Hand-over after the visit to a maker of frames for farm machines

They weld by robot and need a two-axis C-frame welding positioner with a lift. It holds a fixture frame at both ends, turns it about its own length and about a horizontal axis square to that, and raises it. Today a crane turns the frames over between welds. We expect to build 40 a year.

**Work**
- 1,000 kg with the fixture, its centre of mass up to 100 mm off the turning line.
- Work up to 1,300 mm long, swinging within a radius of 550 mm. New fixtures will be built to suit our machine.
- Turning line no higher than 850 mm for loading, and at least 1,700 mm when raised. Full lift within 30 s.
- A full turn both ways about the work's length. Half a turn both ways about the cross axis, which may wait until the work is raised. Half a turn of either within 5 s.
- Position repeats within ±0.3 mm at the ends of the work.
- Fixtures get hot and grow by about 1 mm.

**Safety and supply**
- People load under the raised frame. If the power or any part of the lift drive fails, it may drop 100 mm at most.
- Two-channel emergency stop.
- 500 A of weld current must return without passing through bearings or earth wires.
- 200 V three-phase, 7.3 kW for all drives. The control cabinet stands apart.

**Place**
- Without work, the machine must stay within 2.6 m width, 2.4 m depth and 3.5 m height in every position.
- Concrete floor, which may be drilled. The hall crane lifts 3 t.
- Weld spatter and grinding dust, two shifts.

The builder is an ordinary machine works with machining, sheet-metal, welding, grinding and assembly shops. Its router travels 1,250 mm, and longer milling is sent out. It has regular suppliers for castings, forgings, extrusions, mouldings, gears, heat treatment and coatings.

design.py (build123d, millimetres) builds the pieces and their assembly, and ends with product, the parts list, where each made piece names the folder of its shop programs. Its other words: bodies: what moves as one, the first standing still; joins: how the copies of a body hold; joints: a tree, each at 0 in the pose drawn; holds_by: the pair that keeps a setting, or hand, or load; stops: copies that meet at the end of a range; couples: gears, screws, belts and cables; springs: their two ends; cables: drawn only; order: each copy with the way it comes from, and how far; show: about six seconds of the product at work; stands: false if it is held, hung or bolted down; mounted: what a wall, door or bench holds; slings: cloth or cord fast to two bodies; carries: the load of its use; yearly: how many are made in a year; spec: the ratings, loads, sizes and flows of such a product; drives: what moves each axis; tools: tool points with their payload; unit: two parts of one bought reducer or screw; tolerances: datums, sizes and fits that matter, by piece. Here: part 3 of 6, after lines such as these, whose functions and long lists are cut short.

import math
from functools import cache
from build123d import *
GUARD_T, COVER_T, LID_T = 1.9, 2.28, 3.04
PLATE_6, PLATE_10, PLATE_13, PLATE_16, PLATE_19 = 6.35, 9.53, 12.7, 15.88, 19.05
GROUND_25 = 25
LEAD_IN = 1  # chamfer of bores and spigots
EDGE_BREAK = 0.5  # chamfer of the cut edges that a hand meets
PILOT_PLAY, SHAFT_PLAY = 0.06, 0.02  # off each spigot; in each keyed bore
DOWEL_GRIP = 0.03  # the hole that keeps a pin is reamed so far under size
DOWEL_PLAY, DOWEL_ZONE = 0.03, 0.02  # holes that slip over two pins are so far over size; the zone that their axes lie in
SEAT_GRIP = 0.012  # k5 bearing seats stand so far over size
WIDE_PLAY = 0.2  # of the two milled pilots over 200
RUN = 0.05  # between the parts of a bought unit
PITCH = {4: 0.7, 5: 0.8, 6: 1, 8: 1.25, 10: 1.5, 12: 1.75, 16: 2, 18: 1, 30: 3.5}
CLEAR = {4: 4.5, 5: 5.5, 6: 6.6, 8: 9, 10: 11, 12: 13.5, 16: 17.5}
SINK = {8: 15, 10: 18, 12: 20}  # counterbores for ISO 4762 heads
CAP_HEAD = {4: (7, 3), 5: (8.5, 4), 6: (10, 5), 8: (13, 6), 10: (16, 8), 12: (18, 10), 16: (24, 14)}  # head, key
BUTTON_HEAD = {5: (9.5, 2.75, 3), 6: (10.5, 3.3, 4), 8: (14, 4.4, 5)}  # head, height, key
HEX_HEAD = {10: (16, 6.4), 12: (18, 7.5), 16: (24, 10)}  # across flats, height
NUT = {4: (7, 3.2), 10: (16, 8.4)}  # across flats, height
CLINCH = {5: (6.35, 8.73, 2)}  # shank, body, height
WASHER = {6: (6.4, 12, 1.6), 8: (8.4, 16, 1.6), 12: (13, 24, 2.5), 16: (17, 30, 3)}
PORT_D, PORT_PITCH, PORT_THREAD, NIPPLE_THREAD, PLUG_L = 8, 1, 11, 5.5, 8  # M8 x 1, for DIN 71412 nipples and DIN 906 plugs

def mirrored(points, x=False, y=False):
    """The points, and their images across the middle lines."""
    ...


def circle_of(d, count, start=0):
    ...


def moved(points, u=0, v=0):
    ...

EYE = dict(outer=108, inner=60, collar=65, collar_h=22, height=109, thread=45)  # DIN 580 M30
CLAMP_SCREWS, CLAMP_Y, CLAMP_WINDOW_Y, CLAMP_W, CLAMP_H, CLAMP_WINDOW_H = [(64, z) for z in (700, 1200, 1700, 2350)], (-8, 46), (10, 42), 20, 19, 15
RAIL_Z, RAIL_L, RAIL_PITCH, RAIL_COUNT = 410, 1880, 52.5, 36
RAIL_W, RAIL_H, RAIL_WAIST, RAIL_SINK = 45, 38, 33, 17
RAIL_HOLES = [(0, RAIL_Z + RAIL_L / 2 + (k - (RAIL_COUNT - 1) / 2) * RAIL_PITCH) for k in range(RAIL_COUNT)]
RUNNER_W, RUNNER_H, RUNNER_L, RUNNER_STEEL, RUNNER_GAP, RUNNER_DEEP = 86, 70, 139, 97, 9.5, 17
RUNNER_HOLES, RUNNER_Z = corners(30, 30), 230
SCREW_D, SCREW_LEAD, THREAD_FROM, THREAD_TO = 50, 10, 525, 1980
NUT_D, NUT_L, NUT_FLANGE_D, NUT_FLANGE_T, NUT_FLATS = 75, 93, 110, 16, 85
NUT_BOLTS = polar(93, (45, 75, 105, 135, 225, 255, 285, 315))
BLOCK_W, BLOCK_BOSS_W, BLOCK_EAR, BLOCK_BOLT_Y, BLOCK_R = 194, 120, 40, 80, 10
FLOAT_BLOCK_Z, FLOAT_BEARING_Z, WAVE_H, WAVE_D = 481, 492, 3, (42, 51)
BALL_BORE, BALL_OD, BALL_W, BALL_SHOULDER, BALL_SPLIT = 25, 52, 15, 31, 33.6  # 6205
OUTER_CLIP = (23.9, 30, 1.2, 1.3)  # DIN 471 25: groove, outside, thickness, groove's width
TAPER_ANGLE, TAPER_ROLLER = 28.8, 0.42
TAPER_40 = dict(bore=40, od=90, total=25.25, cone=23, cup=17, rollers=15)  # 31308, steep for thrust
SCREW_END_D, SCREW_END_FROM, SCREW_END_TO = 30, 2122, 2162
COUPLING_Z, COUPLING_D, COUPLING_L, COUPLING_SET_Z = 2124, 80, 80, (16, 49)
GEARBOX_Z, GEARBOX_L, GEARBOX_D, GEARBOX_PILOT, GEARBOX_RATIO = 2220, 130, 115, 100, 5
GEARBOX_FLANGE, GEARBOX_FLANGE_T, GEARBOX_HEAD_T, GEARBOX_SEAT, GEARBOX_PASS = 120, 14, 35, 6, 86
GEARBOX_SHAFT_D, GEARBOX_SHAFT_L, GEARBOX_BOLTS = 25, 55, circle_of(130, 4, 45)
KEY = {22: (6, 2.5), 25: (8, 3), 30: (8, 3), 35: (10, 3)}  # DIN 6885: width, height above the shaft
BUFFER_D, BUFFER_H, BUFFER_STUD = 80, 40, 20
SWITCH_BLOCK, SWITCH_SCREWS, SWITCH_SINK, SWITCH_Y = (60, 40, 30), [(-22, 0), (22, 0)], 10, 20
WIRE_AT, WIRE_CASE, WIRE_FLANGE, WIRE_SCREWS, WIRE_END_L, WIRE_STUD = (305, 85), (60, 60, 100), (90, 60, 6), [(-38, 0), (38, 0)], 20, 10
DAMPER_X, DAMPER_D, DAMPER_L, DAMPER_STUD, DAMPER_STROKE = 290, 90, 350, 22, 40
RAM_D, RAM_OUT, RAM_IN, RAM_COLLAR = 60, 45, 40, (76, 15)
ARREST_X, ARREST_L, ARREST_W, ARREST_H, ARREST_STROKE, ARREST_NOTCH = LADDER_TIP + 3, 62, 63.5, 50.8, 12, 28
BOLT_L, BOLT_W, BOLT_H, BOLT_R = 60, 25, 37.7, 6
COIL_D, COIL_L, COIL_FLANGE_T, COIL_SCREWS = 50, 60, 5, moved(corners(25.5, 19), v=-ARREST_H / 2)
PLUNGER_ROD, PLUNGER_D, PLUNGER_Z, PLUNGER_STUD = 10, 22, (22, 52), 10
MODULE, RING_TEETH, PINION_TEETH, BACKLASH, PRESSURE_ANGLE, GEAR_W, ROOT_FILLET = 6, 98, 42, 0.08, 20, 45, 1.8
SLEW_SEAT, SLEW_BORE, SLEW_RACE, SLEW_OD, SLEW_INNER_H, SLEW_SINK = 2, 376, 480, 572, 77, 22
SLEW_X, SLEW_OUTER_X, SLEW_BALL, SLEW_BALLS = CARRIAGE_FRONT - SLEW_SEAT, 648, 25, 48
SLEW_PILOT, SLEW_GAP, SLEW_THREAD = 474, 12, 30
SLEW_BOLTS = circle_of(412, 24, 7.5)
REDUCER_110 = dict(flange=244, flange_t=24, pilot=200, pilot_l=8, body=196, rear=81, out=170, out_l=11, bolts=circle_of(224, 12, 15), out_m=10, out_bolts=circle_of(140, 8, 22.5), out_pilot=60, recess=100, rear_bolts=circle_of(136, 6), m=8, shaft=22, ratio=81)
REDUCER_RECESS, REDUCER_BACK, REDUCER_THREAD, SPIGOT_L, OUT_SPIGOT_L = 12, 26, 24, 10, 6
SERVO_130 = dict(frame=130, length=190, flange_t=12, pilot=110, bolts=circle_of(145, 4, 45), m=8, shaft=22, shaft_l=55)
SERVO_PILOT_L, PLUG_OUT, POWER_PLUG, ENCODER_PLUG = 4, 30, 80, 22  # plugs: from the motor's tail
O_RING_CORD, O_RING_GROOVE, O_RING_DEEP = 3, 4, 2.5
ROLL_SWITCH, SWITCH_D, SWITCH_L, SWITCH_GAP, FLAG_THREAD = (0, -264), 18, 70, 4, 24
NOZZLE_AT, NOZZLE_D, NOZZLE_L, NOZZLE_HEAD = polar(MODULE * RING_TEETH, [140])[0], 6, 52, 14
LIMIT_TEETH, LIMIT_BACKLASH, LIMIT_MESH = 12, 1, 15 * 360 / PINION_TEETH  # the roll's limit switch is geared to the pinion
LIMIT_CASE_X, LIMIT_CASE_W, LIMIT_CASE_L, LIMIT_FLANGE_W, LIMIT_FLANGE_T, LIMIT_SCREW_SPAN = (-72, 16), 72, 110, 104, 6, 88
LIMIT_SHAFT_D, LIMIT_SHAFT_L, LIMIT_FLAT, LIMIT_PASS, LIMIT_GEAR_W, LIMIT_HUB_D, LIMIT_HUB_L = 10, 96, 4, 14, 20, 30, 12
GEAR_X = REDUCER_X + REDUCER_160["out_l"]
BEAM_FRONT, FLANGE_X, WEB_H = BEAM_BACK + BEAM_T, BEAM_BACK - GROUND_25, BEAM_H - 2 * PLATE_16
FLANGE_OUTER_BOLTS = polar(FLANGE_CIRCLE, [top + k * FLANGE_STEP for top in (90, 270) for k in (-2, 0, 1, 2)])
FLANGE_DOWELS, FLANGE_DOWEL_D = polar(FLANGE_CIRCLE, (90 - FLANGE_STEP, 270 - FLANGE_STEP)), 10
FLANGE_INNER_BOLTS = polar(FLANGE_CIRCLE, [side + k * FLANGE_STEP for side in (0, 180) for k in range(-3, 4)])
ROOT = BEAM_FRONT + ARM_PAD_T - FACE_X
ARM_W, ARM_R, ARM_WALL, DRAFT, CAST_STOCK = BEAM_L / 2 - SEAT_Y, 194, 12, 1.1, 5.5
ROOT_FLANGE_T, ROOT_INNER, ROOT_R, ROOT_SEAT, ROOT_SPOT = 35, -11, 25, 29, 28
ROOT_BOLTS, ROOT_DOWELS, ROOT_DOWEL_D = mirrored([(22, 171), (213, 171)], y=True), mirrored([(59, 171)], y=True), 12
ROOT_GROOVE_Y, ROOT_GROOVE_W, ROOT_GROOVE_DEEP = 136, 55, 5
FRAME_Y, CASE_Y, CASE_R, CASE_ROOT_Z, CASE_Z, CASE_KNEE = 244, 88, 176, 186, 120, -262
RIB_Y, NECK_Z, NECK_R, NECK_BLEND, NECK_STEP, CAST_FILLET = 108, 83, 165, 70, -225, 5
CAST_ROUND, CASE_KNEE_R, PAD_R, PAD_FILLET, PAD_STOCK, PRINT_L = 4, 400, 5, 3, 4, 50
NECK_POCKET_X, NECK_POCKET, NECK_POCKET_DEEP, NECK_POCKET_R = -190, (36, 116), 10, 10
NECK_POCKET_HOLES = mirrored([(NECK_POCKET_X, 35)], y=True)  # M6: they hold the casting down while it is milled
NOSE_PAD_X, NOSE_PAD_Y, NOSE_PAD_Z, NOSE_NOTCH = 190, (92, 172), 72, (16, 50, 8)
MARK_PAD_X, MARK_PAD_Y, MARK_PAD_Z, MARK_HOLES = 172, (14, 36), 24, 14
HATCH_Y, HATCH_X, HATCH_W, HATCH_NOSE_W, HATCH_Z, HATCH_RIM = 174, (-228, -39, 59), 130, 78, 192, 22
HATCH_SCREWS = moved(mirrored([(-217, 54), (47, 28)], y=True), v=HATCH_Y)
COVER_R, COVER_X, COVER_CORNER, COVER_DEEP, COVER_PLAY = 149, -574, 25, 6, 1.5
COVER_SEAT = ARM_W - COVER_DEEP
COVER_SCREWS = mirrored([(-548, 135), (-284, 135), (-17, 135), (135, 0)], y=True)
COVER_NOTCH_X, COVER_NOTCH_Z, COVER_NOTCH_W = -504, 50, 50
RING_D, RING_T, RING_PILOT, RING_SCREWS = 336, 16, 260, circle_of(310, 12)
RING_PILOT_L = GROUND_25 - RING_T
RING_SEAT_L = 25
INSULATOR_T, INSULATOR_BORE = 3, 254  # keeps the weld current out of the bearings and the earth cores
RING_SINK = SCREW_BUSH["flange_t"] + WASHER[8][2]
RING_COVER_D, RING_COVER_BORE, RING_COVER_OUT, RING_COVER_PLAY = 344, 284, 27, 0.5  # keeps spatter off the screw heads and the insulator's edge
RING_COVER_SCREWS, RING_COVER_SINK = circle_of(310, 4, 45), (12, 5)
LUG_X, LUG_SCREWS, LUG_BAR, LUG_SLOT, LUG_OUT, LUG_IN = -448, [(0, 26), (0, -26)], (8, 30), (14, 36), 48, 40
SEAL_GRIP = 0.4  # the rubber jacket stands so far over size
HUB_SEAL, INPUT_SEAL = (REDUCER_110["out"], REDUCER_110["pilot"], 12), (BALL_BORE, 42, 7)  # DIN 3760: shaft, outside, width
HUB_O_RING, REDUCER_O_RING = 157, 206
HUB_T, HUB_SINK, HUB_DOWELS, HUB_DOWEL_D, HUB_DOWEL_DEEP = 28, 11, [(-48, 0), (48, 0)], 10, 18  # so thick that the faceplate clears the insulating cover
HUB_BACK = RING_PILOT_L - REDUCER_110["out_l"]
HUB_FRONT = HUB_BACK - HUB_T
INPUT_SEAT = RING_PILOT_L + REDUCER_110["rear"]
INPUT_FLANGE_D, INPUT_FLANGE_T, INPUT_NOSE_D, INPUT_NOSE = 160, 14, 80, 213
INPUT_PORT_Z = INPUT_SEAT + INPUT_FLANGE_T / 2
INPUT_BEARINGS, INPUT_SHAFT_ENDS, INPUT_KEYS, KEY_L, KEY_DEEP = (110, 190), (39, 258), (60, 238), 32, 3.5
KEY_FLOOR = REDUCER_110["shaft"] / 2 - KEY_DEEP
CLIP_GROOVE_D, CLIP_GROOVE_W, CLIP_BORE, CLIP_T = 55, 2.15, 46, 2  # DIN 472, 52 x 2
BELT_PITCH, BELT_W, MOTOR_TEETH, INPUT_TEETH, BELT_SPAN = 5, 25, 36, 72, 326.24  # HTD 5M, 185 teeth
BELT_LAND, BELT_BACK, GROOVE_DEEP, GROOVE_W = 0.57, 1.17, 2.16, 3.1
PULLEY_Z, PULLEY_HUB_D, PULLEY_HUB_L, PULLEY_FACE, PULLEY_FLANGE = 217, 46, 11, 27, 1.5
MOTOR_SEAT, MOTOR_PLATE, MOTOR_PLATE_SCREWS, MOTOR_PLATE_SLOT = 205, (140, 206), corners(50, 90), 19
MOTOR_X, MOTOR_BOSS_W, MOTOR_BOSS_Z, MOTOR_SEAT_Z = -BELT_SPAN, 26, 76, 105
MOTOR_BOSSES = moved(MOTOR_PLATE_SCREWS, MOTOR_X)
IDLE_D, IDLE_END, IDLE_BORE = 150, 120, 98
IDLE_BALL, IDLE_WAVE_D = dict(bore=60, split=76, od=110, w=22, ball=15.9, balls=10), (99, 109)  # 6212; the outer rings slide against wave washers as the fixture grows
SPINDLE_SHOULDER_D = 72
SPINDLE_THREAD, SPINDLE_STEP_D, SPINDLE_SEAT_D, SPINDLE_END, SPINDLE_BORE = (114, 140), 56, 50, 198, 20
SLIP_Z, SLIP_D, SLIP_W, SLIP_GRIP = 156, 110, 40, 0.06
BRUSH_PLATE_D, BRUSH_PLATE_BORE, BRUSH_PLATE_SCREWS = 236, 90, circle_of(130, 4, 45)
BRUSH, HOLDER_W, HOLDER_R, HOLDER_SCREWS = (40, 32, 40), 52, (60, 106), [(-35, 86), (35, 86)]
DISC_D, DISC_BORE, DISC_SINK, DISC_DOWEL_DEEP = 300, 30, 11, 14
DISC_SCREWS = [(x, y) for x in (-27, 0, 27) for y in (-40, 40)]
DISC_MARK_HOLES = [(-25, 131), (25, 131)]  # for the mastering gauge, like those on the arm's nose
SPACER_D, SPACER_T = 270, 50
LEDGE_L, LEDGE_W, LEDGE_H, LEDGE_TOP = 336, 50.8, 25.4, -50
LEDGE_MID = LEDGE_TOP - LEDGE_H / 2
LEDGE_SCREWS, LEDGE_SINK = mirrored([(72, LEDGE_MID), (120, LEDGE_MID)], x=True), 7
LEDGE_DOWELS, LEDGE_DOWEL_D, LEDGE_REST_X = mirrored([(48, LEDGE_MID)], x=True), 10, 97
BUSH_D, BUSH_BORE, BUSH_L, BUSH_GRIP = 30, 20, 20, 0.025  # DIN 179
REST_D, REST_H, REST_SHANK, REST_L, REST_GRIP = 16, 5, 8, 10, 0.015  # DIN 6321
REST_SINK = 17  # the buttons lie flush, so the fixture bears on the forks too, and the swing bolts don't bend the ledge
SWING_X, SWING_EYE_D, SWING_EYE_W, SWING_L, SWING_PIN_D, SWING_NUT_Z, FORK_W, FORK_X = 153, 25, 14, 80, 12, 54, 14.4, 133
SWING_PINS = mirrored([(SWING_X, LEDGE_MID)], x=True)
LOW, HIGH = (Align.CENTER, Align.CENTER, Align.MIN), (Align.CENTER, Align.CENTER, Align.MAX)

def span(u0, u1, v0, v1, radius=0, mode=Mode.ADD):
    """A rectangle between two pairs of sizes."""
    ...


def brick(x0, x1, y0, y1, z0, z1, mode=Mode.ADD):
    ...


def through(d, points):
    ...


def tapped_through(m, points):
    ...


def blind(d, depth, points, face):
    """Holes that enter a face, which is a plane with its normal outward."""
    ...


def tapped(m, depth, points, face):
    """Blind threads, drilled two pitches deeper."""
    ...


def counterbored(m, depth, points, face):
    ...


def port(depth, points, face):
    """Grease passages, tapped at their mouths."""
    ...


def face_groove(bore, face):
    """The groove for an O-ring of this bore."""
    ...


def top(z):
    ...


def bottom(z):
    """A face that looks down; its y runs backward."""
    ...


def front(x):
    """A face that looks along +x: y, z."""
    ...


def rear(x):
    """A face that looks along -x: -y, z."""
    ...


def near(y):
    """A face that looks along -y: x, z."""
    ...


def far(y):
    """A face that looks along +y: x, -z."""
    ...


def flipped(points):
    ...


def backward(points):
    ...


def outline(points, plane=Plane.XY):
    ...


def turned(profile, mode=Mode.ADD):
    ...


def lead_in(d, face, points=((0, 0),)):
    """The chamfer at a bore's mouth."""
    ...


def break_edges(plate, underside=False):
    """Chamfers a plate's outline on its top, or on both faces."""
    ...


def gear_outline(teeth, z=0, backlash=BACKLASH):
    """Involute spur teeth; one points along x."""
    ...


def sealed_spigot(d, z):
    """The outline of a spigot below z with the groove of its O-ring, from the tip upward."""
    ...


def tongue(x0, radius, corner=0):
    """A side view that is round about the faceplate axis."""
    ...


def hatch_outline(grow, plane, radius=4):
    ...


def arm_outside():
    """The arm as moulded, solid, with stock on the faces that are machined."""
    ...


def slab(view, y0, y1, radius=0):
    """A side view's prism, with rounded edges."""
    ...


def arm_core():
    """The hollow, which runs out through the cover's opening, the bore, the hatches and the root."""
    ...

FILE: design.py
@cache
def make_arm():
    """One casting serves both sides."""
    reach = ARM_R + 20
    with BuildPart() as arm:
        add(arm_outside())
        add(arm_core(), mode=Mode.SUBTRACT)
        # Root
        brick(ROOT - 20, ROOT, -20, ARM_W + 20, -reach, reach, Mode.SUBTRACT)
        brick(ROOT, ROOT + ROOT_GROOVE_DEEP, ROOT_GROOVE_Y - ROOT_GROOVE_W / 2, ROOT_GROOVE_Y + ROOT_GROOVE_W / 2, -reach, reach, Mode.SUBTRACT)
        blind(CLEAR[16], ROOT_FLANGE_T, backward(ROOT_BOLTS), rear(ROOT))
        blind(ROOT_DOWEL_D, ROOT_FLANGE_T, backward(ROOT_DOWELS), rear(ROOT))
        blind(ROOT_SPOT, ROOT_FLANGE_T - ROOT_SEAT, ROOT_BOLTS, front(ROOT + ROOT_FLANGE_T))
        # Outer face, cover seat and motor seat
        brick(ROOT, reach, ARM_W, ARM_W + 20, -reach, reach, Mode.SUBTRACT)
        add(slab(tongue(COVER_X, COVER_R, COVER_CORNER), COVER_SEAT, ARM_W), mode=Mode.SUBTRACT)
        chamfer(arm.faces().sort_by(Axis.Y)[-1].edges(), EDGE_BREAK)
        blind(6, COVER_SEAT - FRAME_Y, COVER_SCREWS[:2], far(COVER_SEAT))  # M6, through the rim
        tapped(6, 12, COVER_SCREWS[2:], far(COVER_SEAT))
        brick(MOTOR_X - MOTOR_PLATE[0] / 2, MOTOR_X + MOTOR_PLATE[0] / 2, MOTOR_SEAT, MOTOR_SEAT + 10, -MOTOR_SEAT_Z, MOTOR_SEAT_Z, Mode.SUBTRACT)
        tapped(8, 20, MOTOR_BOSSES, far(MOTOR_SEAT))
        # Bearing ring's seat
        brick(NECK_STEP, reach, -20, 0, -reach, reach, Mode.SUBTRACT)
        blind(RING_PILOT, RING_SEAT_L, [(0, 0)], near(0))
        lead_in(RING_PILOT, near(0))
        tapped(8, 18, RING_SCREWS, near(0))
        with BuildSketch(near(0)):
            with Locations((NECK_POCKET_X, 0)):
                RectangleRounded(*NECK_POCKET, NECK_POCKET_R)
        extrude(amount=-NECK_POCKET_DEEP, mode=Mode.SUBTRACT)
        blind(6, RING_SEAT_L, NECK_POCKET_HOLES, near(0))
        # Hatch seats
        for side in (1, -1):
            extrude(hatch_outline(1, top(side * HATCH_Z)), amount=10, dir=(0, 0, side), mode=Mode.SUBTRACT)
        tapped(6, 12, HATCH_SCREWS, top(HATCH_Z))
        tapped(6, 12, flipped(HATCH_SCREWS), bottom(-HATCH_Z))
        # Nose
        width, height, deep = NOSE_NOTCH
        with BuildSketch(front(NOSE_PAD_X)):
            span(NOSE_PAD_Y[0] - width, NOSE_PAD_Y[0] + width, -height, height, NECK_POCKET_R)
        extrude(amount=-deep, mode=Mode.SUBTRACT)
        tapped(4, 6, mirrored([(sum(MARK_PAD_Y) / 2, MARK_HOLES)], y=True), front(MARK_PAD_X))
    return arm.part


def arm_cover_plan():
    with BuildSketch() as plan:
        add(Plane.XZ.to_local_coords(tongue(COVER_X + COVER_PLAY, COVER_R - COVER_PLAY, COVER_CORNER - COVER_PLAY)))
    return plan.sketch


@cache
def make_drive_cover():
    with BuildPart() as cover:
        extrude(arm_cover_plan(), amount=COVER_T, dir=(0, 0, 1))
        break_edges(cover)
        through(CLEAR[6], COVER_SCREWS)
    return cover.part


@cache
def make_return_cover():
    with BuildPart() as cover:
        with BuildSketch():
            add(arm_cover_plan())
            with Locations(*mirrored([(COVER_X, COVER_NOTCH_Z)], y=True)):
                SlotOverall(2 * (COVER_NOTCH_X - COVER_X), COVER_NOTCH_W, mode=Mode.SUBTRACT)
            with Locations((LUG_X, 0)):
                Rectangle(*LUG_SLOT, mode=Mode.SUBTRACT)
        extrude(amount=COVER_T)
        break_edges(cover)
        through(CLEAR[6], COVER_SCREWS + moved(LUG_SCREWS, LUG_X))
    return cover.part


@cache
def make_hatch():
    with BuildPart() as hatch:
        extrude(hatch_outline(0, Plane.XY), amount=LID_T, dir=(0, 0, 1))
        through(CLEAR[6], HATCH_SCREWS)
    return hatch.part


# Faceplate spindles: z runs outward from the bearing ring's seat


@cache
def make_bearing_ring():
    bore, pilot = REDUCER_110["pilot"], INSULATOR_BORE - WIDE_PLAY
    with BuildPart() as ring:
        turned([(bore / 2, -RING_T, LEAD_IN), (RING_D / 2, -RING_T, EDGE_BREAK), (RING_D / 2, -INSULATOR_T), (pilot / 2, -INSULATOR_T), (pilot / 2, RING_PILOT_L, LEAD_IN), (bore / 2, RING_PILOT_L, LEAD_IN)])
        face_groove(REDUCER_O_RING, top(RING_PILOT_L))
        counterbored(10, RING_SINK, RING_SCREWS, bottom(-RING_T))  # for M8 in insulating bushes
        tapped(6, 8, RING_COVER_SCREWS, bottom(-RING_T))
        tapped_through(8, REDUCER_110["bolts"])
    return ring.part


@cache
def make_insulating_ring():
    bore, pilot, end = INSULATOR_BORE / 2, (RING_PILOT - WIDE_PLAY) / 2, PLATE_13 - INSULATOR_T
    with BuildPart() as ring:
        turned([(bore, -INSULATOR_T), (RING_D / 2, -INSULATOR_T), (RING_D / 2, 0), (pilot, 0), (pilot, end, LEAD_IN), (bore, end)])
        through(CLEAR[8], RING_SCREWS)
    return ring.part


@cache
def make_insulating_cover():
    """It lies on the bearing ring, with a pocket for each screw head and a skirt over the rim."""
    inner, outer, rim = RING_COVER_BORE / 2, RING_COVER_D / 2, (RING_D + RING_COVER_PLAY) / 2
    with BuildPart() as cover:
        turned([(inner, -RING_COVER_OUT, LEAD_IN), (outer, -RING_COVER_OUT, LEAD_IN), (outer, -RING_COVER_PLAY), (rim, -RING_COVER_PLAY), (rim, -RING_T), (inner, -RING_T)])
        blind(SINK[8], 8 + RING_COVER_PLAY, RING_SCREWS, top(-RING_T))
        through(CLEAR[6], RING_COVER_SCREWS)
        blind(*RING_COVER_SINK, RING_COVER_SCREWS, bottom(-RING_COVER_OUT))
    return cover.part


HUB_R, HUB_SPIGOT = REDUCER_110["out"] / 2, REDUCER_110["out_pilot"] - PILOT_PLAY
HUB_PROFILE = [(0, HUB_FRONT), (HUB_R, HUB_FRONT, LEAD_IN), (HUB_R, HUB_BACK, LEAD_IN), (HUB_SPIGOT / 2, HUB_BACK), (HUB_SPIGOT / 2, HUB_BACK + OUT_SPIGOT_L, LEAD_IN), (0, HUB_BACK + OUT_SPIGOT_L)]


def faceplate_seat():
    tapped_through(10, DISC_SCREWS)
    blind(HUB_DOWEL_D - DOWEL_GRIP, HUB_DOWEL_DEEP, HUB_DOWELS, bottom(HUB_FRONT))


@cache
def make_hub():
    with BuildPart() as hub:
        turned(HUB_PROFILE)
        face_groove(HUB_O_RING, top(HUB_BACK))
        counterbored(10, HUB_SINK, REDUCER_110["out_bolts"], bottom(HUB_FRONT))
        faceplate_seat()
    return hub.part


INPUT_FLANGE_FRONT, INPUT_SHOULDER = INPUT_SEAT + INPUT_FLANGE_T, INPUT_BEARINGS[1] + BALL_W

INPUT_HOUSING_PROFILE = [(BALL_OD / 2, INPUT_SEAT - SPIGOT_L, LEAD_IN), *sealed_spigot(REDUCER_110["recess"], INPUT_SEAT), (INPUT_FLANGE_D / 2, INPUT_SEAT, LEAD_IN), (INPUT_FLANGE_D / 2, INPUT_FLANGE_FRONT, LEAD_IN),
                         (INPUT_NOSE_D / 2, INPUT_FLANGE_FRONT), (INPUT_NOSE_D / 2, INPUT_NOSE, LEAD_IN), (INPUT_SEAL[1] / 2, INPUT_NOSE, LEAD_IN), (INPUT_SEAL[1] / 2, INPUT_SHOULDER), (BALL_OD / 2, INPUT_SHOULDER)]


@cache
def make_input_housing():
    with BuildPart() as housing:
        turned(INPUT_HOUSING_PROFILE)  # two 6205, and a lip seal that keeps the grease from the belt
        port(INPUT_FLANGE_D / 2, [(0, INPUT_PORT_Z)], near(-INPUT_FLANGE_D / 2))  # fill
        port(INPUT_FLANGE_D / 2, [(0, -INPUT_PORT_Z)], far(INPUT_FLANGE_D / 2))  # drain
        blind(CLIP_GROOVE_D, CLIP_GROOVE_W, [(0, 0)], top(INPUT_BEARINGS[0]))
        through(CLEAR[8], REDUCER_110["rear_bolts"])
    return housing.part


INPUT_END_R, INPUT_SEAT_R = (REDUCER_110["shaft"] - SHAFT_PLAY) / 2, (BALL_BORE + SEAT_GRIP) / 2
INPUT_SHAFT_PROFILE = [(0, INPUT_SHAFT_ENDS[0]), (INPUT_END_R, INPUT_SHAFT_ENDS[0], LEAD_IN), (INPUT_END_R, INPUT_BEARINGS[0] - 5), (INPUT_SEAT_R, INPUT_BEARINGS[0] - 5, LEAD_IN / 2), (INPUT_SEAT_R, INPUT_BEARINGS[0] + BALL_W),
                       (BALL_SHOULDER / 2, INPUT_BEARINGS[0] + BALL_W), (BALL_SHOULDER / 2, INPUT_BEARINGS[1]), (INPUT_SEAT_R, INPUT_BEARINGS[1]), (INPUT_SEAT_R, PULLEY_Z, LEAD_IN / 2),
                       (INPUT_END_R, PULLEY_Z), (INPUT_END_R, INPUT_SHAFT_ENDS[1], LEAD_IN), (0, INPUT_SHAFT_ENDS[1])]


@cache
def make_input_shaft():
    with BuildPart() as shaft:
        turned(INPUT_SHAFT_PROFILE)
        with BuildSketch(front(KEY_FLOOR)):  # DIN 6885 keyways
            with Locations(*[(0, z) for z in INPUT_KEYS]):
                SlotOverall(KEY_L, KEY[22][0], rotation=90)
        extrude(amount=2 * KEY_DEEP, mode=Mode.SUBTRACT)
    return shaft.part


@cache
def make_motor_plate():
    with BuildPart() as plate:
        with BuildSketch():
            RectangleRounded(*MOTOR_PLATE, PAD_R)
            with Locations(*MOTOR_PLATE_SCREWS):  # slots to tighten the belt
                SlotOverall(MOTOR_PLATE_SLOT, CLEAR[8], mode=Mode.SUBTRACT)
        extrude(amount=PLATE_10)
        through(SERVO_130["pilot"], [(0, 0)])
        lead_in(SERVO_130["pilot"], bottom(0))
        tapped_through(8, SERVO_130["bolts"])
    return plate.part


IDLE_PILOT, IDLE_FRONT = REDUCER_110["pilot"] - PILOT_PLAY, RING_PILOT_L - REDUCER_110["pilot_l"]
IDLE_FLANGE_BACK, IDLE_SEAT_R = RING_PILOT_L + REDUCER_110["flange_t"], (IDLE_BALL["od"] + SHAFT_PLAY) / 2
IDLE_BEARINGS = (IDLE_FRONT, IDLE_END - WAVE_H - IDLE_BALL["w"])
IDLE_SHOULDERS = (IDLE_BEARINGS[0] + IDLE_BALL["w"] + WAVE_H, IDLE_BEARINGS[1] - WAVE_H)
IDLE_HOUSING_PROFILE = [(IDLE_SEAT_R, IDLE_FRONT, LEAD_IN), (IDLE_PILOT / 2, IDLE_FRONT, LEAD_IN), (IDLE_PILOT / 2, RING_PILOT_L), (REDUCER_110["flange"] / 2, RING_PILOT_L, LEAD_IN), (REDUCER_110["flange"] / 2, IDLE_FLANGE_BACK, LEAD_IN),
                        (IDLE_D / 2, IDLE_FLANGE_BACK), (IDLE_D / 2, IDLE_END, LEAD_IN), (IDLE_SEAT_R, IDLE_END, LEAD_IN), (IDLE_SEAT_R, IDLE_SHOULDERS[1]), (IDLE_BORE / 2, IDLE_SHOULDERS[1]), (IDLE_BORE / 2, IDLE_SHOULDERS[0]), (IDLE_SEAT_R, IDLE_SHOULDERS[0])]


@cache
def make_idle_housing():
    with BuildPart() as housing:
        turned(IDLE_HOUSING_PROFILE)  # two 6212
        through(CLEAR[8], REDUCER_110["bolts"])
        tapped(6, 14, BRUSH_PLATE_SCREWS, top(IDLE_END))
    return housing.part


JOURNAL_R = (IDLE_BALL["bore"] + SEAT_GRIP) / 2
SPINDLE_PROFILE = [(SPINDLE_BORE / 2, HUB_FRONT), (HUB_R, HUB_FRONT, LEAD_IN), (HUB_R, HUB_BACK, LEAD_IN), (SPINDLE_SHOULDER_D / 2, HUB_BACK), (SPINDLE_SHOULDER_D / 2, IDLE_FRONT), (JOURNAL_R, IDLE_FRONT), (JOURNAL_R, SPINDLE_THREAD[1], LEAD_IN),
                   (SPINDLE_STEP_D / 2, SPINDLE_THREAD[1]), (SPINDLE_STEP_D / 2, SLIP_Z), (SPINDLE_SEAT_D / 2, SLIP_Z), (SPINDLE_SEAT_D / 2, SPINDLE_END, LEAD_IN), (SPINDLE_BORE / 2, SPINDLE_END)]


@cache
def make_spindle():
    with BuildPart() as spindle:
        turned(SPINDLE_PROFILE)  # M60 x 2 behind the journal
        faceplate_seat()
    return spindle.part


SLEEVE_BORE, SLEEVE_L = IDLE_BALL["bore"] + WIDE_PLAY, IDLE_BEARINGS[1] - IDLE_BEARINGS[0] - IDLE_BALL["w"]
SLEEVE_PROFILE = [(SLEEVE_BORE / 2, 0, LEAD_IN), (SPINDLE_SHOULDER_D / 2, 0, LEAD_IN), (SPINDLE_SHOULDER_D / 2, SLEEVE_L, LEAD_IN), (SLEEVE_BORE / 2, SLEEVE_L, LEAD_IN)]


@cache
def make_spindle_sleeve():
    with BuildPart() as sleeve:
        turned(SLEEVE_PROFILE)
    return sleeve.part


SLIP_BORE = SPINDLE_SEAT_D - SLIP_GRIP
SLIP_PROFILE = [(SLIP_BORE / 2, 0, LEAD_IN), (SLIP_D / 2, 0, LEAD_IN), (SLIP_D / 2, SLIP_W, LEAD_IN), (SLIP_BORE / 2, SLIP_W, LEAD_IN)]


@cache
def make_slip_ring():
    with BuildPart() as ring:
        turned(SLIP_PROFILE)
    return ring.part


@cache
def make_brush_plate():
    with BuildPart() as plate:
        Cylinder(BRUSH_PLATE_D / 2, PLATE_13, align=LOW)
        through(BRUSH_PLATE_BORE, [(0, 0)])
        through(CLEAR[6], BRUSH_PLATE_SCREWS)
        tapped_through(6, mirrored(HOLDER_SCREWS, y=True))
    return plate.part


SPACER_PROFILE = [(DISC_BORE / 2, 0), (SPACER_D / 2, 0, LEAD_IN), (SPACER_D / 2, SPACER_T, LEAD_IN), (DISC_BORE / 2, SPACER_T)]


@cache
def make_spacer():
    with BuildPart() as spacer:
        turned(SPACER_PROFILE)
        through(CLEAR[10], DISC_SCREWS)
        through(HUB_DOWEL_D + DOWEL_PLAY, HUB_DOWELS)
    return spacer.part


# Faceplates: z runs toward the fixture


@cache
def make_faceplate():
    face = top(GROUND_25)
    with BuildPart() as disc:
        Cylinder(DISC_D / 2, GROUND_25, align=LOW)
        break_edges(disc, underside=True)
        through(DISC_BORE, [(0, 0)])
        counterbored(10, DISC_SINK, DISC_SCREWS, face)
        blind(HUB_DOWEL_D + DOWEL_PLAY, DISC_DOWEL_DEEP, HUB_DOWELS, bottom(0))
        tapped_through(8, LEDGE_SCREWS)
        blind(LEDGE_DOWEL_D - DOWEL_GRIP, DISC_DOWEL_DEEP, LEDGE_DOWELS, face)
        tapped(5, 10, DISC_MARK_HOLES, face)
    return disc.part


@cache
def make_ledge():
    """About the faceplate's axis."""
    face, seat = top(LEDGE_W), far(LEDGE_TOP)
    with BuildPart() as ledge:
        brick(-LEDGE_L / 2, LEDGE_L / 2, LEDGE_TOP - LEDGE_H, LEDGE_TOP, 0, LEDGE_W)
        with BuildSketch(seat):  # forks for the swing bolts
            with Locations(*mirrored([(LEDGE_L / 2, -LEDGE_W / 2)], x=True)):
                SlotOverall(LEDGE_L - 2 * FORK_X, FORK_W)
        extrude(amount=-LEDGE_H, mode=Mode.SUBTRACT)
        blind(BUSH_D, LEDGE_H, [(0, -LEDGE_W / 2)], seat)
        blind(REST_SHANK - DOWEL_GRIP, LEDGE_H, mirrored([(LEDGE_REST_X, -LEDGE_W / 2)], x=True), seat)
        blind(REST_SINK, REST_H, mirrored([(LEDGE_REST_X, -LEDGE_W / 2)], x=True), seat)
        counterbored(8, LEDGE_SINK, LEDGE_SCREWS, face)
        through(LEDGE_DOWEL_D + DOWEL_PLAY, LEDGE_DOWELS)
        through(SWING_PIN_D - DOWEL_GRIP, SWING_PINS)
        blind(6, LEDGE_W / 2, [(0, LEDGE_MID)], face)  # M6, locks the bush
    return ledge.part


# Standard parts


def socket(key, z, depth):
    with BuildSketch(top(z)) as hexagon:
        RegularPolygon(key / 2, 6, major_radius=False)
    extrude(hexagon.sketch, amount=-depth, mode=Mode.SUBTRACT)


@cache
def make_cap_screw(m, length):
    """ISO 4762"""
    head, key = CAP_HEAD[m]
    with BuildPart() as screw:
        turned([(0, -length), (m / 2, -length), (m / 2, 0), (head / 2, 0), (head / 2, m, m / 10), (0, m)])
        socket(key, m, 0.55 * m)
    return screw.part


@cache
def make_button_screw(m, length):
    """ISO 7380"""
    head, height, key = BUTTON_HEAD[m]
    with BuildPart() as screw:
        with BuildSketch(Plane.XZ):
            with BuildLine():
                Polyline((0.65 * key, height), (0, height), (0, -length), (m / 2, -length), (m / 2, 0), (head / 2, 0), (head / 2, 0.15 * height))
                RadiusArc((head / 2, 0.15 * height), (0.65 * key, height), -0.55 * head)
            make_face()
        revolve(axis=Axis.Z)
        socket(key, height, 0.6 * height)
    return screw.part


@cache
def make_hex_bolt(m, length):
    """ISO 4017"""
    flats, height = HEX_HEAD[m]
    with BuildPart() as bolt:
        Cylinder(m / 2, length, align=HIGH)
        with BuildSketch():
            RegularPolygon(flats / 2, 6, major_radius=False)
        extrude(amount=height)
    return bolt.part


@cache
def make_shoulder_screw(d, l, m, thread, head, head_h, key):
    """ISO 7379"""
    with BuildPart() as screw:
        turned([(0, -l - thread), (m / 2, -l - thread), (m / 2, -l), (d / 2, -l), (d / 2, 0), (head / 2, 0), (head / 2, head_h, LEAD_IN), (0, head_h)])
        socket(key, head_h, head_h / 2)
    return screw.part


@cache
def make_grease_nipple():
    """DIN 71412 A"""
    with BuildPart() as nipple:
        turned([(0, -NIPPLE_THREAD), (PORT_D / 2, -NIPPLE_THREAD, 0.6), (PORT_D / 2, 0), (3, 3), (2.45, 4.4), (2.45, 5.8), (3.25, 6.8), (3.25, 7.9), (1.6, 10.5), (0, 10.5)])
        with BuildSketch():
            RegularPolygon(4.5, 6, major_radius=False)
        extrude(amount=3)
    return nipple.part


@cache
def make_grease_nozzle():
    with BuildPart() as nozzle:
        Cylinder(NOZZLE_D / 2, NOZZLE_L, align=HIGH)
        Cylinder(PORT_D / 2, PLUG_L, align=HIGH)
        with BuildSketch():
            RegularPolygon(5.5, 6, major_radius=False)
        extrude(amount=NOZZLE_HEAD)
        through(2, [(0, 0)])
    return nozzle.part


@cache
def make_set_screw(m, length):
    """ISO 4026"""
    with BuildPart() as screw:
        turned([(0, -length), (m / 2, -length, 0.6), (m / 2, 0), (0, 0)])
        socket(m / 2, 0, 0.4 * length)
    return screw.part


def ring(bore, d, z0, z1):
    with BuildPart() as part:
        turned([(bore / 2, z0), (d / 2, z0), (d / 2, z1), (bore / 2, z1)])
    return part.part


@cache
def make_washer(m):
    """ISO 7089"""
    return ring(*WASHER[m][:2], 0, WASHER[m][2])


@cache
def make_insulating_bush(bore, d, l, flange, flange_t):
    with BuildPart() as bush:
        turned([(bore / 2, -l), (d / 2, -l), (d / 2, 0), (flange / 2, 0), (flange / 2, flange_t), (bore / 2, flange_t)])
    return bush.part


@cache
def make_nut(m):
    """ISO 4032"""
    flats, height = NUT[m]
    with BuildPart() as nut:
        with BuildSketch():
            RegularPolygon(flats / 2, 6, major_radius=False)
            Circle(m / 2, mode=Mode.SUBTRACT)
        extrude(amount=height)
    return nut.part


@cache
def make_clinch_nut(m):
    shank, body, height = CLINCH[m]
    with BuildPart() as nut:
        turned([(m / 2, -0.9), (shank / 2, -0.9), (shank / 2, 0), (body / 2, 0), (body / 2, height), (m / 2, height)])
    return nut.part


@cache
def make_dowel(d, length):
    """ISO 2338"""
    with BuildPart() as pin:
        turned([(0, 0), (d / 2, 0, d / 10), (d / 2, length, d / 10), (0, length)])
    return pin.part


@cache
def make_key():
    """DIN 6885 A"""
    with BuildPart() as key:
        with BuildSketch():
            SlotOverall(KEY_L, KEY[22][0])
        extrude(amount=KEY[22][0])
        chamfer(key.faces().sort_by(Axis.Z)[0].edges() + key.faces().sort_by(Axis.Z)[-1].edges(), 0.3)
    return key.part


@cache
def make_o_ring(bore):
    with BuildPart() as cord:
        Torus((bore + O_RING_CORD) / 2, O_RING_CORD / 2)
    return cord.part


@cache
def make_circlip(bore, d, t):
    """DIN 471 or 472, as it sits in its groove."""
    with BuildPart() as clip:
        add(ring(bore, d, 0, t))
        brick(0, d, -2, 2, 0, t, Mode.SUBTRACT)
    return clip.part


@cache
def make_shaft_seal(shaft, outside, width):
    """DIN 3760 A; its lip faces +z."""
    r0, r1, wall, web = shaft / 2, (outside + SEAL_GRIP) / 2, (outside - shaft) / 10, width / 4
    heel, back, lip = r0 + 0.7 * wall, r0 + 1.7 * wall, 0.85 * width
    with BuildPart() as seal:
        turned([(heel, 0), (r1, 0), (r1, width), (r1 - wall, width), (r1 - wall, web), (back, web), (back, lip), (r0 + wall / 3, lip), (r0 - SEAL_GRIP, 0.65 * width), (heel, web)])
    return seal.part


@cache
def make_eyebolt():
    """DIN 580 M30"""
    wire, collar_h = (EYE["outer"] - EYE["inner"]) / 2, EYE["collar_h"]
    with BuildPart() as bolt:
        Cylinder(30 / 2, EYE["thread"], align=HIGH)
        chamfer(bolt.faces().sort_by(Axis.Z)[0].edges(), PITCH[30] * 0.6)
        Cylinder(EYE["collar"] / 2, 0.45 * collar_h, align=LOW)
        with Locations((0, 0, 0.45 * collar_h)):
            Cone(0.49 * EYE["collar"], 0.28 * wire, 0.55 * collar_h, align=LOW)
        with Locations(Location((0, 0, EYE["height"] - EYE["outer"] / 2), (90, 0, 0))):
            Torus((EYE["outer"] - wire) / 2, wire / 2)
    return bolt.part


@cache
def make_wave_washer(bore, d):
    """Three waves, as fitted."""
    with BuildPart() as washer:
        for k in range(6):
            with BuildSketch(Plane.XZ.rotated((0, 0, 60 * k))):
                span(bore / 2, d / 2, (k % 2) * (WAVE_H - 0.5), (k % 2) * (WAVE_H - 0.5) + 0.5)
            revolve(axis=Axis.Z, revolution_arc=61)
            with BuildSketch(Plane.XZ.rotated((0, 0, 60 * k))):
                span(bore / 2, d / 2, 0, WAVE_H)
            revolve(axis=Axis.Z, revolution_arc=1)
    return washer.part


@cache
def make_buffer():
    with BuildPart() as buffer:
        turned([(0, -BUFFER_STUD), (6, -BUFFER_STUD), (6, 0), (BUFFER_D / 2, 0), (BUFFER_D / 2, BUFFER_H, 3), (0, BUFFER_H)])
    return buffer.part


@cache
def make_lock_nut(d, od, h):
    with BuildPart() as nut:
        turned([(d / 2, 0), (od / 2 - 4, 0), (od / 2, 4), (od / 2, h), (d / 2, h)])
        with PolarLocations(od / 2, 4):
            Box(6, 7, h, align=LOW, mode=Mode.SUBTRACT)
    return nut.part


# Bearings and guides


@cache
def make_ball_inner():
    return ring(BALL_BORE, BALL_SPLIT, 0, BALL_W)


@cache
def make_ball_outer():
    return ring(BALL_SPLIT + 0.6, BALL_OD, 0, BALL_W)


def make_sealed_inner(size):
    # The inner ring and its balls are one solid
    with BuildPart() as inner:
        add(ring(size["bore"], size["split"], 0, size["w"]))
        with Locations(*[(x, y, size["w"] / 2) for x, y in circle_of((size["bore"] + size["od"]) / 2, size["balls"], 18)]):
            Sphere(size["ball"] / 2)
    return inner.part


def make_sealed_outer(size):
    with BuildPart() as outer:
        add(ring(size["split"] + 0.6, size["od"], 0, size["w"]))
        with Locations((0, 0, size["w"] / 2)):
            Torus((size["bore"] + size["od"]) / 4, size["ball"] / 2 + RUN, mode=Mode.SUBTRACT)
    return outer.part


def raceway(size, z, side):
    """The radius of a taper bearing's outer (1) or inner (-1) raceway, above the cup's back."""
    roller = TAPER_ROLLER * (size["od"] - size["bore"]) / 2
    return (size["od"] + size["bore"]) / 4 + (z - size["total"] / 2) * math.tan(math.radians(TAPER_ANGLE)) + side * roller / 2 / math.cos(math.radians(TAPER_ANGLE))


def make_taper_cup(size):
    with BuildPart() as cup:
        turned([(raceway(size, 0, 1) + RUN, 0), (size["od"] / 2, 0, 1), (size["od"] / 2, size["cup"]), (raceway(size, size["cup"], 1) + RUN, size["cup"])])
    return cup.part


def make_taper_cone(size):
    # The inner ring and its rollers are one solid
    total, roller = size["total"], TAPER_ROLLER * (size["od"] - size["bore"]) / 2
    low, rib = total - size["cone"], total - 1.5
    with BuildPart() as cone:
        turned([(size["bore"] / 2, low), (raceway(size, low, -1) + 0.3, low), (raceway(size, rib, -1) + 0.3, rib), (raceway(size, rib, -1) + 2, rib), (raceway(size, rib, -1) + 2, total), (size["bore"] / 2, total, 1)])
        with PolarLocations((size["od"] + size["bore"]) / 4, size["rollers"], start_angle=5):
            with Locations(Location((0, 0, total / 2), (0, TAPER_ANGLE, 0))):
                Cylinder(roller / 2, 0.65 * total)
    return cone.part


def rail_section(play=0):
    half, waist = RAIL_W / 2 + play, RAIL_WAIST / 2 + play
    side = [(half, 0), (half, 12 + play), (waist, 18 + play), (waist, 24 - play), (half, 30 - play), (half, 34 + play), (half - 4, RAIL_H + play)]
    return outline(side + backward(side)[::-1], Plane.XZ)


@cache
def make_rail():
    """Its y is the height above the floor."""
    with BuildPart() as rail:
        extrude(Pos(0, RAIL_Z, 0) * rail_section(), amount=RAIL_L, dir=(0, 1, 0))
        counterbored(12, RAIL_SINK, RAIL_HOLES, top(RAIL_H))
    return rail.part


@cache
def make_runner():
    with BuildPart() as block:
        brick(-RUNNER_W / 2, RUNNER_W / 2, -RUNNER_STEEL / 2, RUNNER_STEEL / 2, RUNNER_GAP, RUNNER_H)
        brick(1 - RUNNER_W / 2, RUNNER_W / 2 - 1, -RUNNER_L / 2, RUNNER_L / 2, RUNNER_GAP, RUNNER_H - 10)  # return caps and wipers
        extrude(rail_section(RUN), amount=RUNNER_L, both=True, mode=Mode.SUBTRACT)
        blind(12, RUNNER_DEEP, RUNNER_HOLES, top(RUNNER_H))
    return block.part


def keyed_shaft(d, z0, z1):
    """A shaft end with its key, toward +x."""
    width, proud = KEY[d]
    with Locations((0, 0, z0)):
        Cylinder(d / 2, z1 - z0, align=LOW)
    with BuildSketch(front(0)) as key:
        with Locations((0, (z0 + z1) / 2 + 1)):
            SlotOverall(z1 - z0 - 6, width, rotation=90)
    extrude(key.sketch, amount=d / 2 + proud)


def keyed_bore(d, z0, z1):
    width, proud = KEY[d]
    with Locations((0, 0, z0)):
        Cylinder((d + SHAFT_PLAY) / 2, z1 - z0, align=LOW, mode=Mode.SUBTRACT)
    brick(0, d / 2 + proud + 0.3, -(width + SHAFT_PLAY) / 2, (width + SHAFT_PLAY) / 2, z0, z1, Mode.SUBTRACT)


@cache
def make_ball_screw():
    """With its ends and the lower seal's track machined to order; z is the height above the floor."""
    clip, seat, journal = FLOAT_BEARING_Z - OUTER_CLIP[3], FLOAT_BEARING_Z + BALL_W, (TAPER_40["bore"] + SEAT_GRIP) / 2
    float_seat = (BALL_BORE + SEAT_GRIP) / 2
    with BuildPart() as screw:
        turned([(0, clip - 5), (BALL_BORE / 2, clip - 5, LEAD_IN), (BALL_BORE / 2, clip), (OUTER_CLIP[0] / 2, clip), (OUTER_CLIP[0] / 2, FLOAT_BEARING_Z), (float_seat, FLOAT_BEARING_Z),
                (float_seat, seat), (BALL_SHOULDER / 2, seat), (BALL_SHOULDER / 2, THREAD_FROM), (SCREW_D / 2, THREAD_FROM, 2), (SCREW_D / 2, THREAD_TO), (journal, THREAD_TO), (journal, SCREW_END_FROM, LEAD_IN), (0, SCREW_END_FROM)])
        keyed_shaft(SCREW_END_D, SCREW_END_FROM, SCREW_END_TO)
    return screw.part


@cache
def make_ball_nut():
    with BuildPart() as nut:
        with BuildSketch():
            Circle(NUT_FLANGE_D / 2)
            Rectangle(NUT_FLATS, NUT_FLANGE_D, mode=Mode.INTERSECT)
        extrude(amount=-NUT_FLANGE_T)
        Cylinder((NUT_D - PILOT_PLAY) / 2, NUT_L - NUT_FLANGE_T, align=LOW)
        through(SCREW_D + 2 * RUN, [(0, 0)])
        through(CLEAR[10], NUT_BOLTS)
    return nut.part


SLEW_RACE_Z, SLEW_OUTER_H = (SLEW_OUTER_X - SLEW_X + SLEW_INNER_H) / 2, FLANGE_X - SLEW_OUTER_X


@cache
def make_slewing_inner():
    with BuildPart() as inner:
        add(ring(SLEW_BORE, SLEW_PILOT - 0.2, 0, SLEW_INNER_H))
        counterbored(12, SLEW_SINK, SLEW_BOLTS, top(SLEW_INNER_H))
        with Locations((0, 0, SLEW_RACE_Z)):
            with PolarLocations(SLEW_RACE / 2, SLEW_BALLS, start_angle=2):
                Sphere(SLEW_BALL / 2)
    return inner.part


@cache
def make_slewing_outer():
    with BuildPart() as outer:
        Cylinder(SLEW_OD / 2, SLEW_OUTER_H, align=LOW)
        extrude(gear_outline(RING_TEETH, GEAR_X - SLEW_OUTER_X), amount=GEAR_W, dir=(0, 0, 1))
        through(SLEW_PILOT + SLEW_GAP, [(0, 0)])
        with Locations((0, 0, SLEW_X + SLEW_RACE_Z - SLEW_OUTER_X)):
            Torus(SLEW_RACE / 2, SLEW_BALL / 2 + RUN, mode=Mode.SUBTRACT)
        blind(12, SLEW_THREAD, FLANGE_OUTER_BOLTS + FLANGE_INNER_BOLTS, top(SLEW_OUTER_H))
        blind(FLANGE_DOWEL_D - DOWEL_GRIP, 20, FLANGE_DOWELS, top(SLEW_OUTER_H))
        blind(16, FLAG_THREAD, flipped([ROLL_SWITCH]), bottom(0))  # M16, for the home flag
    return outer.part


# Motors and gears: the mounting face lies at z = 0, and the output points along +z


def make_servo(size):
    """Stator, brake and encoder in their case, with both plugs."""
    frame, length, flange_t = size["frame"], size["length"], size["flange_t"]
    with BuildPart() as case:
        with BuildSketch():
            RectangleRounded(frame, frame, frame / 12)
        extrude(amount=-flange_t)
        with BuildSketch(top(-flange_t)) as section:
            Rectangle(frame, frame)
            chamfer(section.vertices(), 0.31 * frame)
        extrude(amount=flange_t + 2 * ENCODER_PLUG - length)
        Cylinder(0.42 * frame, length, align=HIGH)
        Cylinder((size["pilot"] - PILOT_PLAY) / 2, SERVO_PILOT_L, align=LOW)
        for z, d in ((POWER_PLUG, 36), (ENCODER_PLUG, 24)):
            with BuildSketch(far(0)):
                with Locations((0, length - z)):
                    Circle(d / 2)
            extrude(amount=frame / 2 + PLUG_OUT)
        through(CLEAR[size["m"]], size["bolts"])
        add(rotor(size, RUN), mode=Mode.SUBTRACT)
    return case.part


def rotor(size, play=0):
    journal, core, tail = size["shaft"] / 2 + 2 + play, 0.24 * size["frame"] + play, POWER_PLUG - size["length"]
    with BuildPart() as part:
        turned([(0, tail - 30 - play), (journal, tail - 30 - play), (journal, tail - play), (core, tail - play), (core, play - 30), (journal, play - 30), (journal, SERVO_PILOT_L), (0, SERVO_PILOT_L)])
    return part.part


def make_servo_shaft(size):
    with BuildPart() as shaft:
        add(rotor(size))
        keyed_shaft(size["shaft"], SERVO_PILOT_L, size["shaft_l"])
    return shaft.part


def reducer_drum(size, play=0):
    r, back = size["out"] / 2 + play, REDUCER_BACK - size["rear"] - play
    with BuildPart() as part:
        turned([(0, back), (r, back), (r, -16 - play), (r + 5, -16 - play), (r + 5, play - 8), (r, play - 8), (r, size["out_l"]), (0, size["out_l"])])
    return part.part


def reducer_sleeve(size, play=0):
    r = size["shaft"] / 2 + 9 + play
    with BuildPart() as part:
        turned([(0, REDUCER_RECESS - size["rear"]), (r, REDUCER_RECESS - size["rear"]), (r, -34 - play), (r + 8, -34 - play), (r + 8, play - 22), (0, play - 22)])
    return part.part


def make_reducer(size):
    pilot, flange, body = (size["pilot"] - PILOT_PLAY) / 2, size["flange"] / 2, size["body"] / 2
    with BuildPart() as case:
        turned([(0, -size["rear"]), (body, -size["rear"], 2), (body, -size["flange_t"]), (flange, -size["flange_t"]), (flange, 0), (pilot, 0), (pilot, size["pilot_l"], LEAD_IN), (0, size["pilot_l"])])
        add([reducer_drum(size, RUN), reducer_sleeve(size, RUN)], mode=Mode.SUBTRACT)
        blind(size["recess"], REDUCER_RECESS, [(0, 0)], bottom(-size["rear"]))
        through(CLEAR[size["m"]], size["bolts"])
        blind(size["m"], REDUCER_BACK - 6, size["rear_bolts"], bottom(-size["rear"]))
    return case.part


def make_reducer_output(size):
    with BuildPart() as output:
        add(reducer_drum(size))
        add(reducer_sleeve(size, RUN), mode=Mode.SUBTRACT)
        blind(size["out_pilot"], OUT_SPIGOT_L + 1, [(0, 0)], top(size["out_l"]))
        blind(size["out_m"], REDUCER_THREAD, size["out_bolts"], top(size["out_l"]))
    return output.part


def make_reducer_input(size):
    with BuildPart() as sleeve:
        add(reducer_sleeve(size))
        keyed_bore(size["shaft"], -size["rear"], -28)
    return sleeve.part


def gearbox_carrier(play=0):
    with BuildPart() as part:
        turned([(0, -66 - play), (45 + play, -66 - play), (45 + play, play - 30), (20 + play, play - 30), (20 + play, 4), (0, 4)])
    return part.part


def gearbox_sleeve(play=0):
    mouth = GEARBOX_SEAT - GEARBOX_L
    with BuildPart() as part:
        turned([(0, mouth), (20 + play, mouth), (20 + play, -90 - play), (28 + play, -90 - play), (28 + play, play - 66.5), (12 + play, play - 66.5), (12 + play, play - 36), (0, play - 36)])
    return part.part


@cache
def make_gearbox():
    with BuildPart() as case:
        Cylinder(GEARBOX_D / 2, GEARBOX_L, align=HIGH)
        Cylinder((GEARBOX_PILOT - PILOT_PLAY) / 2, 4, align=LOW)
        for square, z, t in ((GEARBOX_FLANGE, -GEARBOX_FLANGE_T, GEARBOX_FLANGE_T), (SERVO_130["frame"], -GEARBOX_L, GEARBOX_HEAD_T)):
            with BuildSketch(top(z)):
                RectangleRounded(square, square, 10)
            extrude(amount=t)
        add([gearbox_carrier(RUN), gearbox_sleeve(RUN)], mode=Mode.SUBTRACT)
        blind(SERVO_130["pilot"], GEARBOX_SEAT, [(0, 0)], bottom(-GEARBOX_L))
        blind(CLEAR[8], GEARBOX_FLANGE_T, GEARBOX_BOLTS, top(0))
        blind(8, 22, SERVO_130["bolts"], bottom(-GEARBOX_L))
    return case.part


@cache
def make_gearbox_output():
    with BuildPart() as shaft:
        add(gearbox_carrier())
        add(gearbox_sleeve(RUN), mode=Mode.SUBTRACT)
        keyed_shaft(GEARBOX_SHAFT_D, 4, GEARBOX_SHAFT_L)
    return shaft.part


@cache
def make_gearbox_input():
    with BuildPart() as sleeve:
        add(gearbox_sleeve())
        keyed_bore(SERVO_130["shaft"], -GEARBOX_L, SERVO_130["shaft_l"] + 2 - GEARBOX_L)
    return sleeve.part


@cache
def make_coupling():
    middle = SCREW_END_TO - COUPLING_Z + 1
    with BuildPart() as coupling:
        Cylinder(COUPLING_D / 2, COUPLING_L, align=LOW)
        add(ring(COUPLING_D - 6, COUPLING_D, middle - 5, middle + 5), mode=Mode.SUBTRACT)  # the disc pack
        keyed_bore(SCREW_END_D, 0, middle)
        keyed_bore(GEARBOX_SHAFT_D, middle, COUPLING_L)
        blind(8, COUPLING_D / 2, [(0, z) for z in COUPLING_SET_Z], front(COUPLING_D / 2))
    return coupling.part


def pitch_radius(teeth):
    return teeth * BELT_PITCH / (2 * math.pi)


@cache
def make_pulley(teeth):
    """HTD 5M, with its hub at z = 0."""
    tip, rim = pitch_radius(teeth) - BELT_LAND, PULLEY_HUB_L + PULLEY_FLANGE
    with BuildSketch(top(rim)) as toothed:
        Circle(tip)
        with PolarLocations(tip, teeth):
            SlotOverall(2 * GROOVE_DEEP, GROOVE_W, mode=Mode.SUBTRACT)
    with BuildPart() as pulley:
        Cylinder(PULLEY_HUB_D / 2, PULLEY_HUB_L, align=LOW)
        with Locations((0, 0, PULLEY_HUB_L), (0, 0, rim + PULLEY_FACE)):
            Cylinder(tip + 3.5, PULLEY_FLANGE, align=LOW)
        extrude(toothed.sketch, amount=PULLEY_FACE)
        keyed_bore(22, 0, rim + PULLEY_FACE + PULLEY_FLANGE)
        blind(6, PULLEY_HUB_D / 2, [(0, -PULLEY_HUB_L / 2)], far(PULLEY_HUB_D / 2))
    return pulley.part


@cache
def make_belt():
    """About the input pulley."""
    # Its teeth are left out
    def loop(grow):
        big, small = pitch_radius(INPUT_TEETH) + grow, pitch_radius(MOTOR_TEETH) + grow
        lean = math.asin((big - small) / BELT_SPAN)
        a, b = (-big * math.sin(lean), big * math.cos(lean)), (MOTOR_X - small * math.sin(lean), small * math.cos(lean))
        with BuildSketch() as shape:
            with BuildLine():
                Line(a, b)
                ThreePointArc(b, (MOTOR_X - small, 0), (b[0], -b[1]))
                Line((b[0], -b[1]), (a[0], -a[1]))
                ThreePointArc((a[0], -a[1]), (big, 0), a)
            make_face()
        return shape.sketch

    with BuildPart() as belt:
        extrude(loop(BELT_BACK), amount=BELT_W / 2, both=True)
        extrude(loop(-BELT_LAND), amount=BELT_W / 2, both=True, mode=Mode.SUBTRACT)
    return belt.part


# Switches, solenoid, damper and electrics


@cache
def make_switch(nut_z):
    """An inductive switch with its lock nut; it senses along +z."""
    with BuildPart() as switch:
        Cylinder(SWITCH_D / 2, SWITCH_L, align=HIGH)
        with BuildSketch(top(nut_z)):
            RegularPolygon(12, 6, major_radius=False)
        extrude(amount=4)
    return switch.part


@cache
def make_block_switch():
    """An inductive switch that senses along +z."""
    with BuildPart() as switch:
        Box(*SWITCH_BLOCK, align=LOW)
        through(CLEAR[5], SWITCH_SCREWS)
        blind(CAP_HEAD[5][0] + 1, SWITCH_SINK, SWITCH_SCREWS, top(SWITCH_BLOCK[2]))
    return switch.part

def limit_shaft(play=0):
    r = LIMIT_SHAFT_D / 2 + play
    with BuildPart() as part:
        turned([(0, -60 - play), (r, -60 - play), (r, -40 - play), (r + 4, -40 - play), (r + 4, play - 20), (r, play - 20), (r, LIMIT_SHAFT_L, LEAD_IN / 2), (0, LIMIT_SHAFT_L)])
    return part.part


@cache
def make_limit_switch():
    with BuildPart() as case:
        for width, length in ((LIMIT_CASE_W, LIMIT_CASE_L), (LIMIT_FLANGE_W, LIMIT_FLANGE_T)):
            with BuildSketch():
                span(*LIMIT_CASE_X, -width / 2, width / 2, BLOCK_R)
            extrude(amount=-length)
        through(CLEAR[6], circle_of(LIMIT_SCREW_SPAN, 2, 90))
        add(limit_shaft(RUN), mode=Mode.SUBTRACT)
    return case.part


@cache
def make_limit_switch_shaft():
    with BuildPart() as shaft:
        add(limit_shaft())
        brick(-LIMIT_SHAFT_D, -LIMIT_FLAT, -LIMIT_SHAFT_D, LIMIT_SHAFT_D, LIMIT_SHAFT_L - LIMIT_HUB_L, LIMIT_SHAFT_L, Mode.SUBTRACT)
    return shaft.part


@cache
def make_limit_pinion():
    """The end of its hub lies at z = 0."""
    with BuildPart() as pinion:
        extrude(gear_outline(LIMIT_TEETH, -LIMIT_HUB_L - LIMIT_GEAR_W, LIMIT_BACKLASH), amount=LIMIT_GEAR_W, dir=(0, 0, 1))
        Cylinder(LIMIT_HUB_D / 2, LIMIT_HUB_L, align=HIGH)
        through(LIMIT_SHAFT_D + SHAFT_PLAY, [(0, 0)])
        blind(5, LIMIT_HUB_D / 2, [(0, -LIMIT_HUB_L / 2)], rear(-LIMIT_HUB_D / 2))
    return pinion.part


@cache
def make_wire_encoder():
    """Its wire leaves the middle of its top."""
    with BuildPart() as case:
        Box(*WIRE_CASE, align=LOW)
        Box(*WIRE_FLANGE, align=LOW)
        through(CLEAR[6], WIRE_SCREWS)
    return case.part


@cache
def make_wire_end():
    with BuildPart() as end:
        Cylinder(6 / 2, WIRE_STUD, align=HIGH)
        with BuildSketch():
            RegularPolygon(5, 6, major_radius=False)
        extrude(amount=WIRE_END_L)
    return end.part


@cache
def make_arrest_solenoid():
    """It stands on its flange, and pulls its plunger along +z."""
    with BuildPart() as case:
        Box(ARREST_W, ARREST_H, COIL_FLANGE_T, align=LOW)
        Cylinder(COIL_D / 2, COIL_L, align=LOW)
        through(CLEAR[5], moved(COIL_SCREWS, v=ARREST_H / 2))
        blind(PLUNGER_ROD + 2 * RUN, PLUNGER_Z[0], [(0, 0)], bottom(0))
        blind(PLUNGER_D + 2 * RUN, PLUNGER_Z[1] - PLUNGER_Z[0] + ARREST_STROKE, [(0, 0)], top(PLUNGER_Z[1]))
    return case.part


@cache
def make_arrest_plunger():
    shoulder, (z0, z1) = BOLT_L - ARREST_L, PLUNGER_Z
    with BuildPart() as plunger:
        turned([(0, shoulder - PLUNGER_STUD), (6 / 2, shoulder - PLUNGER_STUD), (6 / 2, shoulder), (PLUNGER_ROD / 2, shoulder), (PLUNGER_ROD / 2, z0), (PLUNGER_D / 2, z0), (PLUNGER_D / 2, z1), (0, z1)])
    return plunger.part


@cache
def make_damper():
    neck, floor, room = DAMPER_L - RAM_IN + RAM_COLLAR[1], DAMPER_L - RAM_IN - DAMPER_STROKE, RAM_COLLAR[0] / 2 + RUN
    with BuildPart() as case:
        turned([(0, -DAMPER_STUD), (16 / 2, -DAMPER_STUD), (16 / 2, 0), (DAMPER_D / 2, 0), (DAMPER_D / 2, DAMPER_L, 2), (RAM_D / 2 + RUN, DAMPER_L), (RAM_D / 2 + RUN, neck), (room, neck), (room, floor), (0, floor)])
    return case.part


@cache
def make_damper_ram():
    """The top of the damper's case lies at z = 0."""
    with BuildPart() as ram:
        with Locations((0, 0, -RAM_IN)):
            Cylinder(RAM_D / 2, RAM_IN + RAM_OUT, align=LOW)
            Cylinder(RAM_COLLAR[0] / 2, RAM_COLLAR[1], align=LOW)
    return ram.part


@cache
def make_cable_clamp():
    """About its screw."""
    with BuildPart() as clamp:
        brick(*CLAMP_Y, -CLAMP_W / 2, CLAMP_W / 2, 0, CLAMP_H)
        brick(*CLAMP_WINDOW_Y, -CLAMP_W / 2, CLAMP_W / 2, 0, CLAMP_WINDOW_H, Mode.SUBTRACT)
        through(CLEAR[6], [(0, 0)])
    return clamp.part
